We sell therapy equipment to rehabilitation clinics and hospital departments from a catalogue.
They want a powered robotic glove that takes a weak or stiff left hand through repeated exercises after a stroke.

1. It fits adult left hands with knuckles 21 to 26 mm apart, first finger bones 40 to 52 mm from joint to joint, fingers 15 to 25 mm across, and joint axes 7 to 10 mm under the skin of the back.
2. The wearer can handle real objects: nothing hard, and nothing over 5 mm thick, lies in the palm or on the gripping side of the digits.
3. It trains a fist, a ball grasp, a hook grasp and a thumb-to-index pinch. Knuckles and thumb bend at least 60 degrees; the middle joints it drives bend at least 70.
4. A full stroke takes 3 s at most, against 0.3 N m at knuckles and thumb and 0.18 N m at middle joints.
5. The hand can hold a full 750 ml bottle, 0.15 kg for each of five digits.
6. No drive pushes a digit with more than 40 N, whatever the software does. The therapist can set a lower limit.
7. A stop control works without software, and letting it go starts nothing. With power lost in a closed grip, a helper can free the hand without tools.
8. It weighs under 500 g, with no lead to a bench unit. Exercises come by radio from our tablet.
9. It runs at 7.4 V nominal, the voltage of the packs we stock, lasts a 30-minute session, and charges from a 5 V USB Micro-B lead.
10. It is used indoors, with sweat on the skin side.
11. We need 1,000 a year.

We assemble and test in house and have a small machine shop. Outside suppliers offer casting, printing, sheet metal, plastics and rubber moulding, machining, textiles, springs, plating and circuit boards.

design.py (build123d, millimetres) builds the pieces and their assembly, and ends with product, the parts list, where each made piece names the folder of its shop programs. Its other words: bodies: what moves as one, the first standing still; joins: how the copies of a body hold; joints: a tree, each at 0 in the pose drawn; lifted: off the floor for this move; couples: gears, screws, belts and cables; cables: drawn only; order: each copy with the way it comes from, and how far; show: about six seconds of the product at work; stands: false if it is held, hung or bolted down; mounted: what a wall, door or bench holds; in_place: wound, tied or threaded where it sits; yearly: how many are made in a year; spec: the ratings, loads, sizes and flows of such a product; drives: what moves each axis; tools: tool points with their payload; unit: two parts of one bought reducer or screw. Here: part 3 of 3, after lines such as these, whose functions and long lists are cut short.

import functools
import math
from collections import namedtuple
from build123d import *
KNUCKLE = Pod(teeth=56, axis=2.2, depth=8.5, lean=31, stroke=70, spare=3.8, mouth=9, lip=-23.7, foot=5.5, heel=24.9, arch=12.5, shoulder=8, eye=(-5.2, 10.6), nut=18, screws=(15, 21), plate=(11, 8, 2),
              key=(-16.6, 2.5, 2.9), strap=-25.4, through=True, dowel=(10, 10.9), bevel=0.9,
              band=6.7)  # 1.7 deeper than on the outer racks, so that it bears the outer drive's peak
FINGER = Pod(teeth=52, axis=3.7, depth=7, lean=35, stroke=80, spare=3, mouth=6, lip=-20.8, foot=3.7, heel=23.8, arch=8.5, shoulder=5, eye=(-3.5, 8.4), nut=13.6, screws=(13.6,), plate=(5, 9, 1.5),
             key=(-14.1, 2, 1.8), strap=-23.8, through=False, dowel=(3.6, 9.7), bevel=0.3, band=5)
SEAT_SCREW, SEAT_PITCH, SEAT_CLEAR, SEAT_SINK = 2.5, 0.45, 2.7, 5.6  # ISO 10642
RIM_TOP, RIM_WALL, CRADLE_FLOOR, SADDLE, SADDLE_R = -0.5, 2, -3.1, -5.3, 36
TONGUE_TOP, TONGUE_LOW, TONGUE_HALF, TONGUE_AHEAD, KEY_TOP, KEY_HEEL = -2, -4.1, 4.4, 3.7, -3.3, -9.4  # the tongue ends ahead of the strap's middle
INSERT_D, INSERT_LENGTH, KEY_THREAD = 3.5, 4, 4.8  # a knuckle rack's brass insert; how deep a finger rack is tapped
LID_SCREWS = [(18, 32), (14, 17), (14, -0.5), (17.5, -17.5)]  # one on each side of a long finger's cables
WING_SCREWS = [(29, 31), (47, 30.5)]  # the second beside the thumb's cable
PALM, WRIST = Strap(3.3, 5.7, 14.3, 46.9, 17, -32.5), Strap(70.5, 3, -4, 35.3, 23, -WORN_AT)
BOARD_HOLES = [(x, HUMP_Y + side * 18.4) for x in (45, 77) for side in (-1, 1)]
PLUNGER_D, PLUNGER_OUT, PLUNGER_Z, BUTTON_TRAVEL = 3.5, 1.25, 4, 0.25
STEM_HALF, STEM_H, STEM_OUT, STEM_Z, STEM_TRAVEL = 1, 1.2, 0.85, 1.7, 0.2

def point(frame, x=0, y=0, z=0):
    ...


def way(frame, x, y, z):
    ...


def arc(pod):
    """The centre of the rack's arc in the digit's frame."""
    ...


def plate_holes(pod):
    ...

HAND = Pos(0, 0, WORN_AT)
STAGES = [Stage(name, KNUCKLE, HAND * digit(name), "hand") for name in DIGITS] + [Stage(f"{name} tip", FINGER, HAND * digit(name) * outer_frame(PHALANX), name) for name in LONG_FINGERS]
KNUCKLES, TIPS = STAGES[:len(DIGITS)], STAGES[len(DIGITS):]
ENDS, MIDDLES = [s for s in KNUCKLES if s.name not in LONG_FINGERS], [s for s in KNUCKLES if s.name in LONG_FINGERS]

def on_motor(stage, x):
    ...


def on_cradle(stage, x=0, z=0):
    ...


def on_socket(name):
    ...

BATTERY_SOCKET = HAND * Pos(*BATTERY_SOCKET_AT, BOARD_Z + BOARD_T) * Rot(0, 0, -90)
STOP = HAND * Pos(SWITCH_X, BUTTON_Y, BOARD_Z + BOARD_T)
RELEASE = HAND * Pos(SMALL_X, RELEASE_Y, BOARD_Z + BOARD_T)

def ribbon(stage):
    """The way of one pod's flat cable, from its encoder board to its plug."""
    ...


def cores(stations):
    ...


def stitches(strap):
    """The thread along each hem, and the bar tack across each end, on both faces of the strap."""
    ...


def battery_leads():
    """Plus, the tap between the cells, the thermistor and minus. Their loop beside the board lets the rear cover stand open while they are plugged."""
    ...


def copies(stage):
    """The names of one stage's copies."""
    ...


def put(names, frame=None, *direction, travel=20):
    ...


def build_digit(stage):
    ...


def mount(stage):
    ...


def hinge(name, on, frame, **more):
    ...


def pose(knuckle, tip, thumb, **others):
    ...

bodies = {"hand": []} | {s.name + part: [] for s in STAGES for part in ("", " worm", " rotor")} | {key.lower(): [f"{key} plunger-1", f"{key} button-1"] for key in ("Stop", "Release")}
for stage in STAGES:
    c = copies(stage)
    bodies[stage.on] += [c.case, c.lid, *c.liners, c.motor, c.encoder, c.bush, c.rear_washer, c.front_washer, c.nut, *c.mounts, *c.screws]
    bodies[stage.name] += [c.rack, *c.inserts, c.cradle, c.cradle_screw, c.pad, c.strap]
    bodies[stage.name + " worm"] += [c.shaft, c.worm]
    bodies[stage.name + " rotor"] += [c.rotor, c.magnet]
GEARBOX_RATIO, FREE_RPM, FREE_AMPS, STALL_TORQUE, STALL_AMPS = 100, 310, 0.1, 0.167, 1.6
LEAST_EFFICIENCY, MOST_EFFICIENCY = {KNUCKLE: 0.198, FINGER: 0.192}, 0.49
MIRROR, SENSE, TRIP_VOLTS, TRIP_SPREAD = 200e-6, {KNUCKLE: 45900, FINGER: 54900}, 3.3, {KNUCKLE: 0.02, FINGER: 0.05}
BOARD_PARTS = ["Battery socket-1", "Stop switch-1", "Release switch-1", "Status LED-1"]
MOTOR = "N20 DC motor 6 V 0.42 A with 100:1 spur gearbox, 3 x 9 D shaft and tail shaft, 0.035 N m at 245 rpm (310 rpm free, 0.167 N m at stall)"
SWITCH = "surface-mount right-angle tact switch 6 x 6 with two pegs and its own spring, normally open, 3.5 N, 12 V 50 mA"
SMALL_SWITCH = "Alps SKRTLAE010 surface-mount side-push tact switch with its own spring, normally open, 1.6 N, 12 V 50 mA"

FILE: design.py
WHITE, GREY = "#f3f1f3 plastic", "#6f7a88 plastic"


def made(name, material, finish, **more):
    return {name: {"folder": name.lower().replace(" ", "_"), "material": material, "finish": finish} | more}


def skin_side(name):
    """A fastener that sweat reaches."""
    return {"bought": name, "material": "stainless steel 304", "finish": "stainless steel"}


def trip_amps(pod):
    return TRIP_VOLTS / (MIRROR * SENSE[pod])


def motor_torque(pod, spread):
    """At the gearbox's shaft, with the motor at its bridge's current limit."""
    return STALL_TORQUE * (trip_amps(pod) * (1 + spread) - FREE_AMPS) / (STALL_AMPS - FREE_AMPS)


def at_limit(pod, spread, efficiency):
    """The joint's torque at that limit."""
    return motor_torque(pod, spread) * efficiency * pod.teeth


def peak(pod):
    """The most that a drive can put on a digit: the highest limit, in the freest drive."""
    return round(at_limit(pod, TRIP_SPREAD[pod], MOST_EFFICIENCY), 2)


def drive(stage):
    """Rated at the least that it gives: the lowest limit, in the stiffest drive."""
    c, pod = copies(stage), stage.pod
    return {"joint": stage.name, "by": [c.motor, c.rotor], "rated": round(at_limit(pod, -TRIP_SPREAD[pod], LEAST_EFFICIENCY[pod]), 2), "peak": peak(pod),
            "speed": round(6 * FREE_RPM * (1 - motor_torque(pod, -TRIP_SPREAD[pod]) / STALL_TORQUE) / pod.teeth)}


def tapped(d, pitch, *holes):
    return [{"male": False, "d": d, "pitch": pitch, "from": list(start), "to": list(end)} for start, end in holes]


def plate_threads(pod):
    return tapped(SEAT_SCREW, SEAT_PITCH, *[((x, y, 0), (x, y, pod.plate[2])) for x, y in plate_holes(pod)])


product = {
    "name": "Robotic rehabilitation glove, left hand",
    "yearly": 1000,
    "pieces": {
        **made("Base", "PA6-GF30", WHITE), **made("Knuckle cover", "PC-ABS", WHITE), **made("Rear cover", "PC-ABS", WHITE),
        **made("Knuckle pod case", "PC-ABS", WHITE), **made("Knuckle pod lid", "PC-ABS", WHITE),
        **made("Finger pod case", "PC-ABS", WHITE), **made("Finger pod lid", "PC-ABS", WHITE),
        **made("Knuckle rack", "PA6-GF30", "#454b57 plastic"),
        **made("Finger rack", "PA6-GF30", "#454b57 plastic", threads=tapped(FINGER.key[1], 0.4, [(FINGER.key[0], FINGER.mouth + KEY_TOP + y, 0) for y in (0, KEY_THREAD)])),
        # The liners are of a PTFE-filled bearing grade
        **made("Knuckle liner", "acetal (POM)", WHITE), **made("Finger liner", "acetal (POM)", WHITE),
        **made("Round cradle", "PA6-GF30", GREY), **made("Middle cradle", "PA6-GF30", GREY), **made("Pointed cradle", "PA6-GF30", GREY),
        **made("Worm", "free-cutting steel 11SMnPb30", "nickel"),
        **made("Seat nut", "stainless steel 304", "stainless steel", threads=plate_threads(KNUCKLE)), **made("Foot nut", "stainless steel 304", "stainless steel", threads=plate_threads(FINGER)),
        **made("Seat washer", "stainless steel 304", "stainless steel"),
        **made("Finger strap", "fabric", "black fabric"), **made("Thumb strap", "fabric", "black fabric"),
        **made("Palm strap", "fabric", "#6d6672 fabric"), **made("Wrist strap", "fabric", "#6d6672 fabric"),
        **made("Cradle pad", "foam", "black foam"), **made("Hand pad", "foam", "black foam"),
        **made("Stop button", "silicone", "red rubber"), **made("Release button", "silicone", "white rubber"),
        **made("Main board", "FR4", "green"), **made("Encoder board", "FR4", "green"),
        "Gearmotor": {"bought": MOTOR, "finish": "steel", "material": "steel", "grams": 7.5},
        "Motor shaft": {"bought": MOTOR, "finish": "steel", "material": "steel", "grams": 1},
        "Motor rotor": {"bought": MOTOR, "finish": "copper", "material": "steel", "grams": 1.5},
        "Encoder magnet": {"bought": "8-pole bonded neodymium encoder magnet 8 x 1, with hub for a 1 mm shaft", "finish": "black plastic", "material": "bonded neodymium", "grams": 0.3},
        "Nose bush": {"bought": "oil-soaked sintered bronze bush 3 x 5 x 2", "finish": "bronze", "material": "sintered bronze"},
        "Stop switch": {"bought": SWITCH, "finish": "steel", "grams": 0.45}, "Stop plunger": {"bought": SWITCH, "finish": "black plastic", "grams": 0.05},
        "Release switch": {"bought": SMALL_SWITCH, "finish": "steel", "grams": 0.08}, "Release plunger": {"bought": SMALL_SWITCH, "finish": "black plastic", "grams": 0.01},
        "Status LED": {"bought": "side-view LED, green, 2 mA", "finish": "white plastic", "grams": 0.01},
        "Battery": {"bought": "lithium-polymer battery pack 2S 7.4 V 600 mAh 10 C with protection circuit and thermistor", "finish": "#3d6fb5 plastic", "grams": 30},
        "Battery tape": {"bought": "double-sided foam tape 0.5", "finish": "grey foam", "material": "foam", "grams": 0.2},
        "Light pipe": {"bought": "light pipe 2 x 2", "finish": "clear", "material": "PC", "grams": 0.03},
        "Cable socket": {"bought": "JST SH socket SM06B-SRSS-TB, 6 ways, 1 A", "finish": "#e8e0c8 plastic", "grams": 0.15},
        "Cable plug": {"bought": "JST SH plug SHR-06V-S, 6 ways, 1 A", "finish": "white plastic", "grams": 0.08},
        "Battery socket": {"bought": "Molex Pico-Lock socket 504050-0491, 4 ways, 3.5 A", "finish": "black plastic", "grams": 0.2},
        "Battery plug": {"bought": "Molex Pico-Lock plug 504051-0401, 4 ways, 3.5 A", "finish": "black plastic", "grams": 0.1},
        "Thrust washer": {"bought": "ISO7089 M3"},
        "Pod screw": {"bought": "TAPPING 1.7x8"}, "Cover screw": skin_side("TAPPING 2x6"), "Board screw": skin_side("TAPPING 2x8"),
        "Rack insert": {"bought": "INSERT M2.5x4"},
        # All machine screws are bought with a nylon locking patch
        "Seat screw": skin_side("ISO10642 M2.5x8"), "Thumb screw": skin_side("ISO10642 M2.5x8"), "Foot screw": skin_side("ISO10642 M2.5x6"),
        "Cradle screw": skin_side("ISO10642 M2.5x6"), "Tip screw": skin_side("ISO10642 M2x6"),
    },
    "bodies": bodies,
    # All straps are threaded through their slots and close on themselves by hook and loop
    # The plugs hold by their own friction locks
    "joins": [
        ["Hand pad-1", "Base-1", "glue"], ["Battery tape-1", "Rear cover-1", "glue"], ["Battery-1", "Battery tape-1", "glue"],
        ["Palm strap-1", "Base-1", "sew"], ["Wrist strap-1", "Base-1", "sew"],
        *[[part, "Main board-1", "solder"] for part in BOARD_PARTS], ["Battery plug-1", "Battery socket-1", "press"], ["Stop button-1", "Stop plunger-1", "press"],
        ["Release button-1", "Release plunger-1", "press"],
        *[join for c in map(copies, STAGES) for join in ([c.encoder, c.motor, "solder"], [c.magnet, c.rotor, "glue"], [c.pad, c.cradle, "glue"],
                                                         [c.strap, c.cradle, "tie"], [c.socket, "Main board-1", "solder"], [c.plug, c.socket, "press"],
                                                         *[[insert, c.rack, "press"] for insert in c.inserts])],
    ],
    # Each hinge is a rack in its two liners; its range lies just inside the ends of their windows and the stop at the pod's mouth. "lifted": the hand that wears it is clear of the table
    "joints": [joint for s in STAGES for joint in (hinge(s.name, s.on, s.at * arc(s.pod), range=[0, s.pod.stroke], lifted=True),
                                                   hinge(s.name + " worm", s.on, on_motor(s, 0)), hinge(s.name + " rotor", s.on, on_motor(s, 0)))]
    + [{"name": name, "type": "slide", "on": "hand", "moves": name, "at": list(at), "axis": [-1, 0, 0], "range": [0, travel]}
       for name, at, travel in (("stop", point(STOP, z=PLUNGER_Z), BUTTON_TRAVEL), ("release", point(RELEASE, z=STEM_Z), STEM_TRAVEL))],
    "couples": [couple for s in STAGES for couple in (
        {"follows": s.name + " worm", "drive": s.name, "ratio": s.pod.teeth, "between": [copies(s).worm, copies(s).rack]},
        {"follows": s.name + " rotor", "drive": s.name + " worm", "ratio": GEARBOX_RATIO, "between": [copies(s).rotor, copies(s).shaft], "unit": True})],
    # At a knuckle's rated torque the motor gives 0.028 N m at most, 17% of its stall, on 0.35 A, and its winding makes 0.47 W; at a tip's, 0.021 N m on 0.29 A.
    "drives": [drive(s) for s in STAGES],
    # A full 750 ml bottle, shared by five digits
    "tools": [{"on": copies(s).cradle, "at": list(on_cradle(s, s.pod.strap, SADDLE).position), "payload_kg": 0.15} for s in (*ENDS, *TIPS)],
    # Rails: pack 7.4 V, 3 A through fuse F1; motor rail VM 7.4 V, 2.3 A (2.8 A in a pulse) through Q1; logic 3.3 V, 30 mA from U6; encoders 3.3 V, 50 mA from U9, which limits a short to 0.35 A;
    # charging 5 V, 1 A from the USB socket through U7.
    # The stop key, or a charging cable, clears the flip-flop U8 without software: Q1 opens and the bridges' current limit falls to nothing. Letting the key go, or pulling the cable, starts nothing.
    # Only the release key sets U8 again; the radio controller U1 reads both keys and U8, but can drive none of them. A short press allows the next exercise and moves nothing.
    # Held down, the release key has U1 open the hand slowly, until it is let go. While U8 is set, a low pack opens the hand too, before it is flat. The stop key overrides both.
    # Each motor: one bridge of a DRV8411A (U2 to U5), pulsed to 6 V and limited to 0.36 A (tips 0.3 A), on the outer cores 1 and 6 of its flat cable.
    # Each bridge mirrors its winding's current, in drive and in slow decay alike, to an analog input of U1: about 1 V running free and 3.3 V at the limit, whatever the duty.
    # U1 reckons the force from that with the highest efficiency, so it stays under the patient's own limit, and switches off a motor that draws current while its encoder stands.
    # Each encoder: 3.3 V and ground on cores 2 and 5, and its two open-drain Hall signals on cores 3 and 4 to U1. Neither a stop nor charging cuts their rail: U1 does,
    # once the axes rest, locked by their worms, and it has stored their counts. So the axes are homed only with the glove off the hand, at a quarter of their speed and half their current.
    # The pack's four leads (plus, cell tap, thermistor, minus) end in the battery plug. There are no brakes: the worms hold.
    # An outer pod's cable has a free loop 84 long, which bends no tighter than R 6 over the knuckle's whole stroke, at any setting; its strands' strain swings by 0.5%.
    # Every cable is gripped at both ends: by the jaws of its pod, and in the shell between a rib of the base and a tongue of the cover.
    "cables": [*[core for s in STAGES for core in cores(ribbon(s))], *battery_leads(), *stitches(PALM), *stitches(WRIST)],
    "order": [
        put("Base-1"),
        {"group": "board", "steps": [put("Main board-1"), put([*[copies(s).socket for s in STAGES], *BOARD_PARTS, "Stop plunger-1", "Release plunger-1"], HAND, 0, 0, 1),
                                     put(["Stop button-1", "Release button-1"], HAND, 1, 0, 0, travel=5)]},
        put("@board", HAND, 0, 0, 1), put("Light pipe-1", HAND, 0, 0, 1),
        *[step for s in KNUCKLES for step in build_digit(s)],
        # Each digit lies by its seat while its cables are laid into the open base and plugged; the covers' notches are open to the front, and come down round them
        *[put(copies(s).plug, on_socket(s.name), -1, 0, 0, travel=4) for s in STAGES],
        put("Knuckle cover-1", HAND, 0, 0, 1, travel=30), put([f"Cover screw-{k + 1}" for k in range(len(LID_SCREWS))], HAND, 0, 0, -1),
        *[step for s in KNUCKLES[1:] for step in mount(s)],
        {"group": "cover", "steps": [put("Rear cover-1"), put("Battery tape-1", HAND, 0, 0, -1, travel=60), put("Battery-1", HAND, 0, 0, -1, travel=60)]},
        # The rear cover stands open on the battery's leads while these are plugged
        put("Battery plug-1", BATTERY_SOCKET, -1, 0, 0, travel=5),
        put("@cover", HAND, 0, 0, 1, travel=60),
        put([*[f"Cover screw-{len(LID_SCREWS) + k + 1}" for k in range(len(WING_SCREWS))], *[f"Board screw-{k + 1}" for k in range(len(BOARD_HOLES))]], HAND, 0, 0, -1),
        *mount(KNUCKLES[0]),
        put("Hand pad-1", HAND, 0, 0, -1, travel=50),
        {"put": ["Palm strap-1", "Wrist strap-1"], "in_place": "threaded"},
    ],
    "show": [{"move": pose(42, 55, 35), "seconds": 1.8}, {"move": pose(70, 80, 35), "seconds": 1.2}, {"move": pose(0, 75, 0, little=25), "seconds": 1.8},
             {"move": pose(0, 0, 45, index=50, index_tip=45), "seconds": 1.5}, {"move": pose(0, 0, 0), "seconds": 1.2}],
    "stands": False,
    "mounted": ["Base-1"],  # the wearer's hand holds it, by the two straps
    "spec": {"grams": 400, "volts": 7.4, "size": [200, None, None],
             "loads": [{"on": copies(s).cradle, "newtons": round(peak(s.pod) * 1000 / (s.pod.axis - s.pod.strap)), "way": list(way(s.at, 0, side, 0)), "at": list(on_cradle(s, s.pod.strap, SADDLE).position)}
                       for s in (*ENDS, *TIPS) for side in (1, -1)]},
}
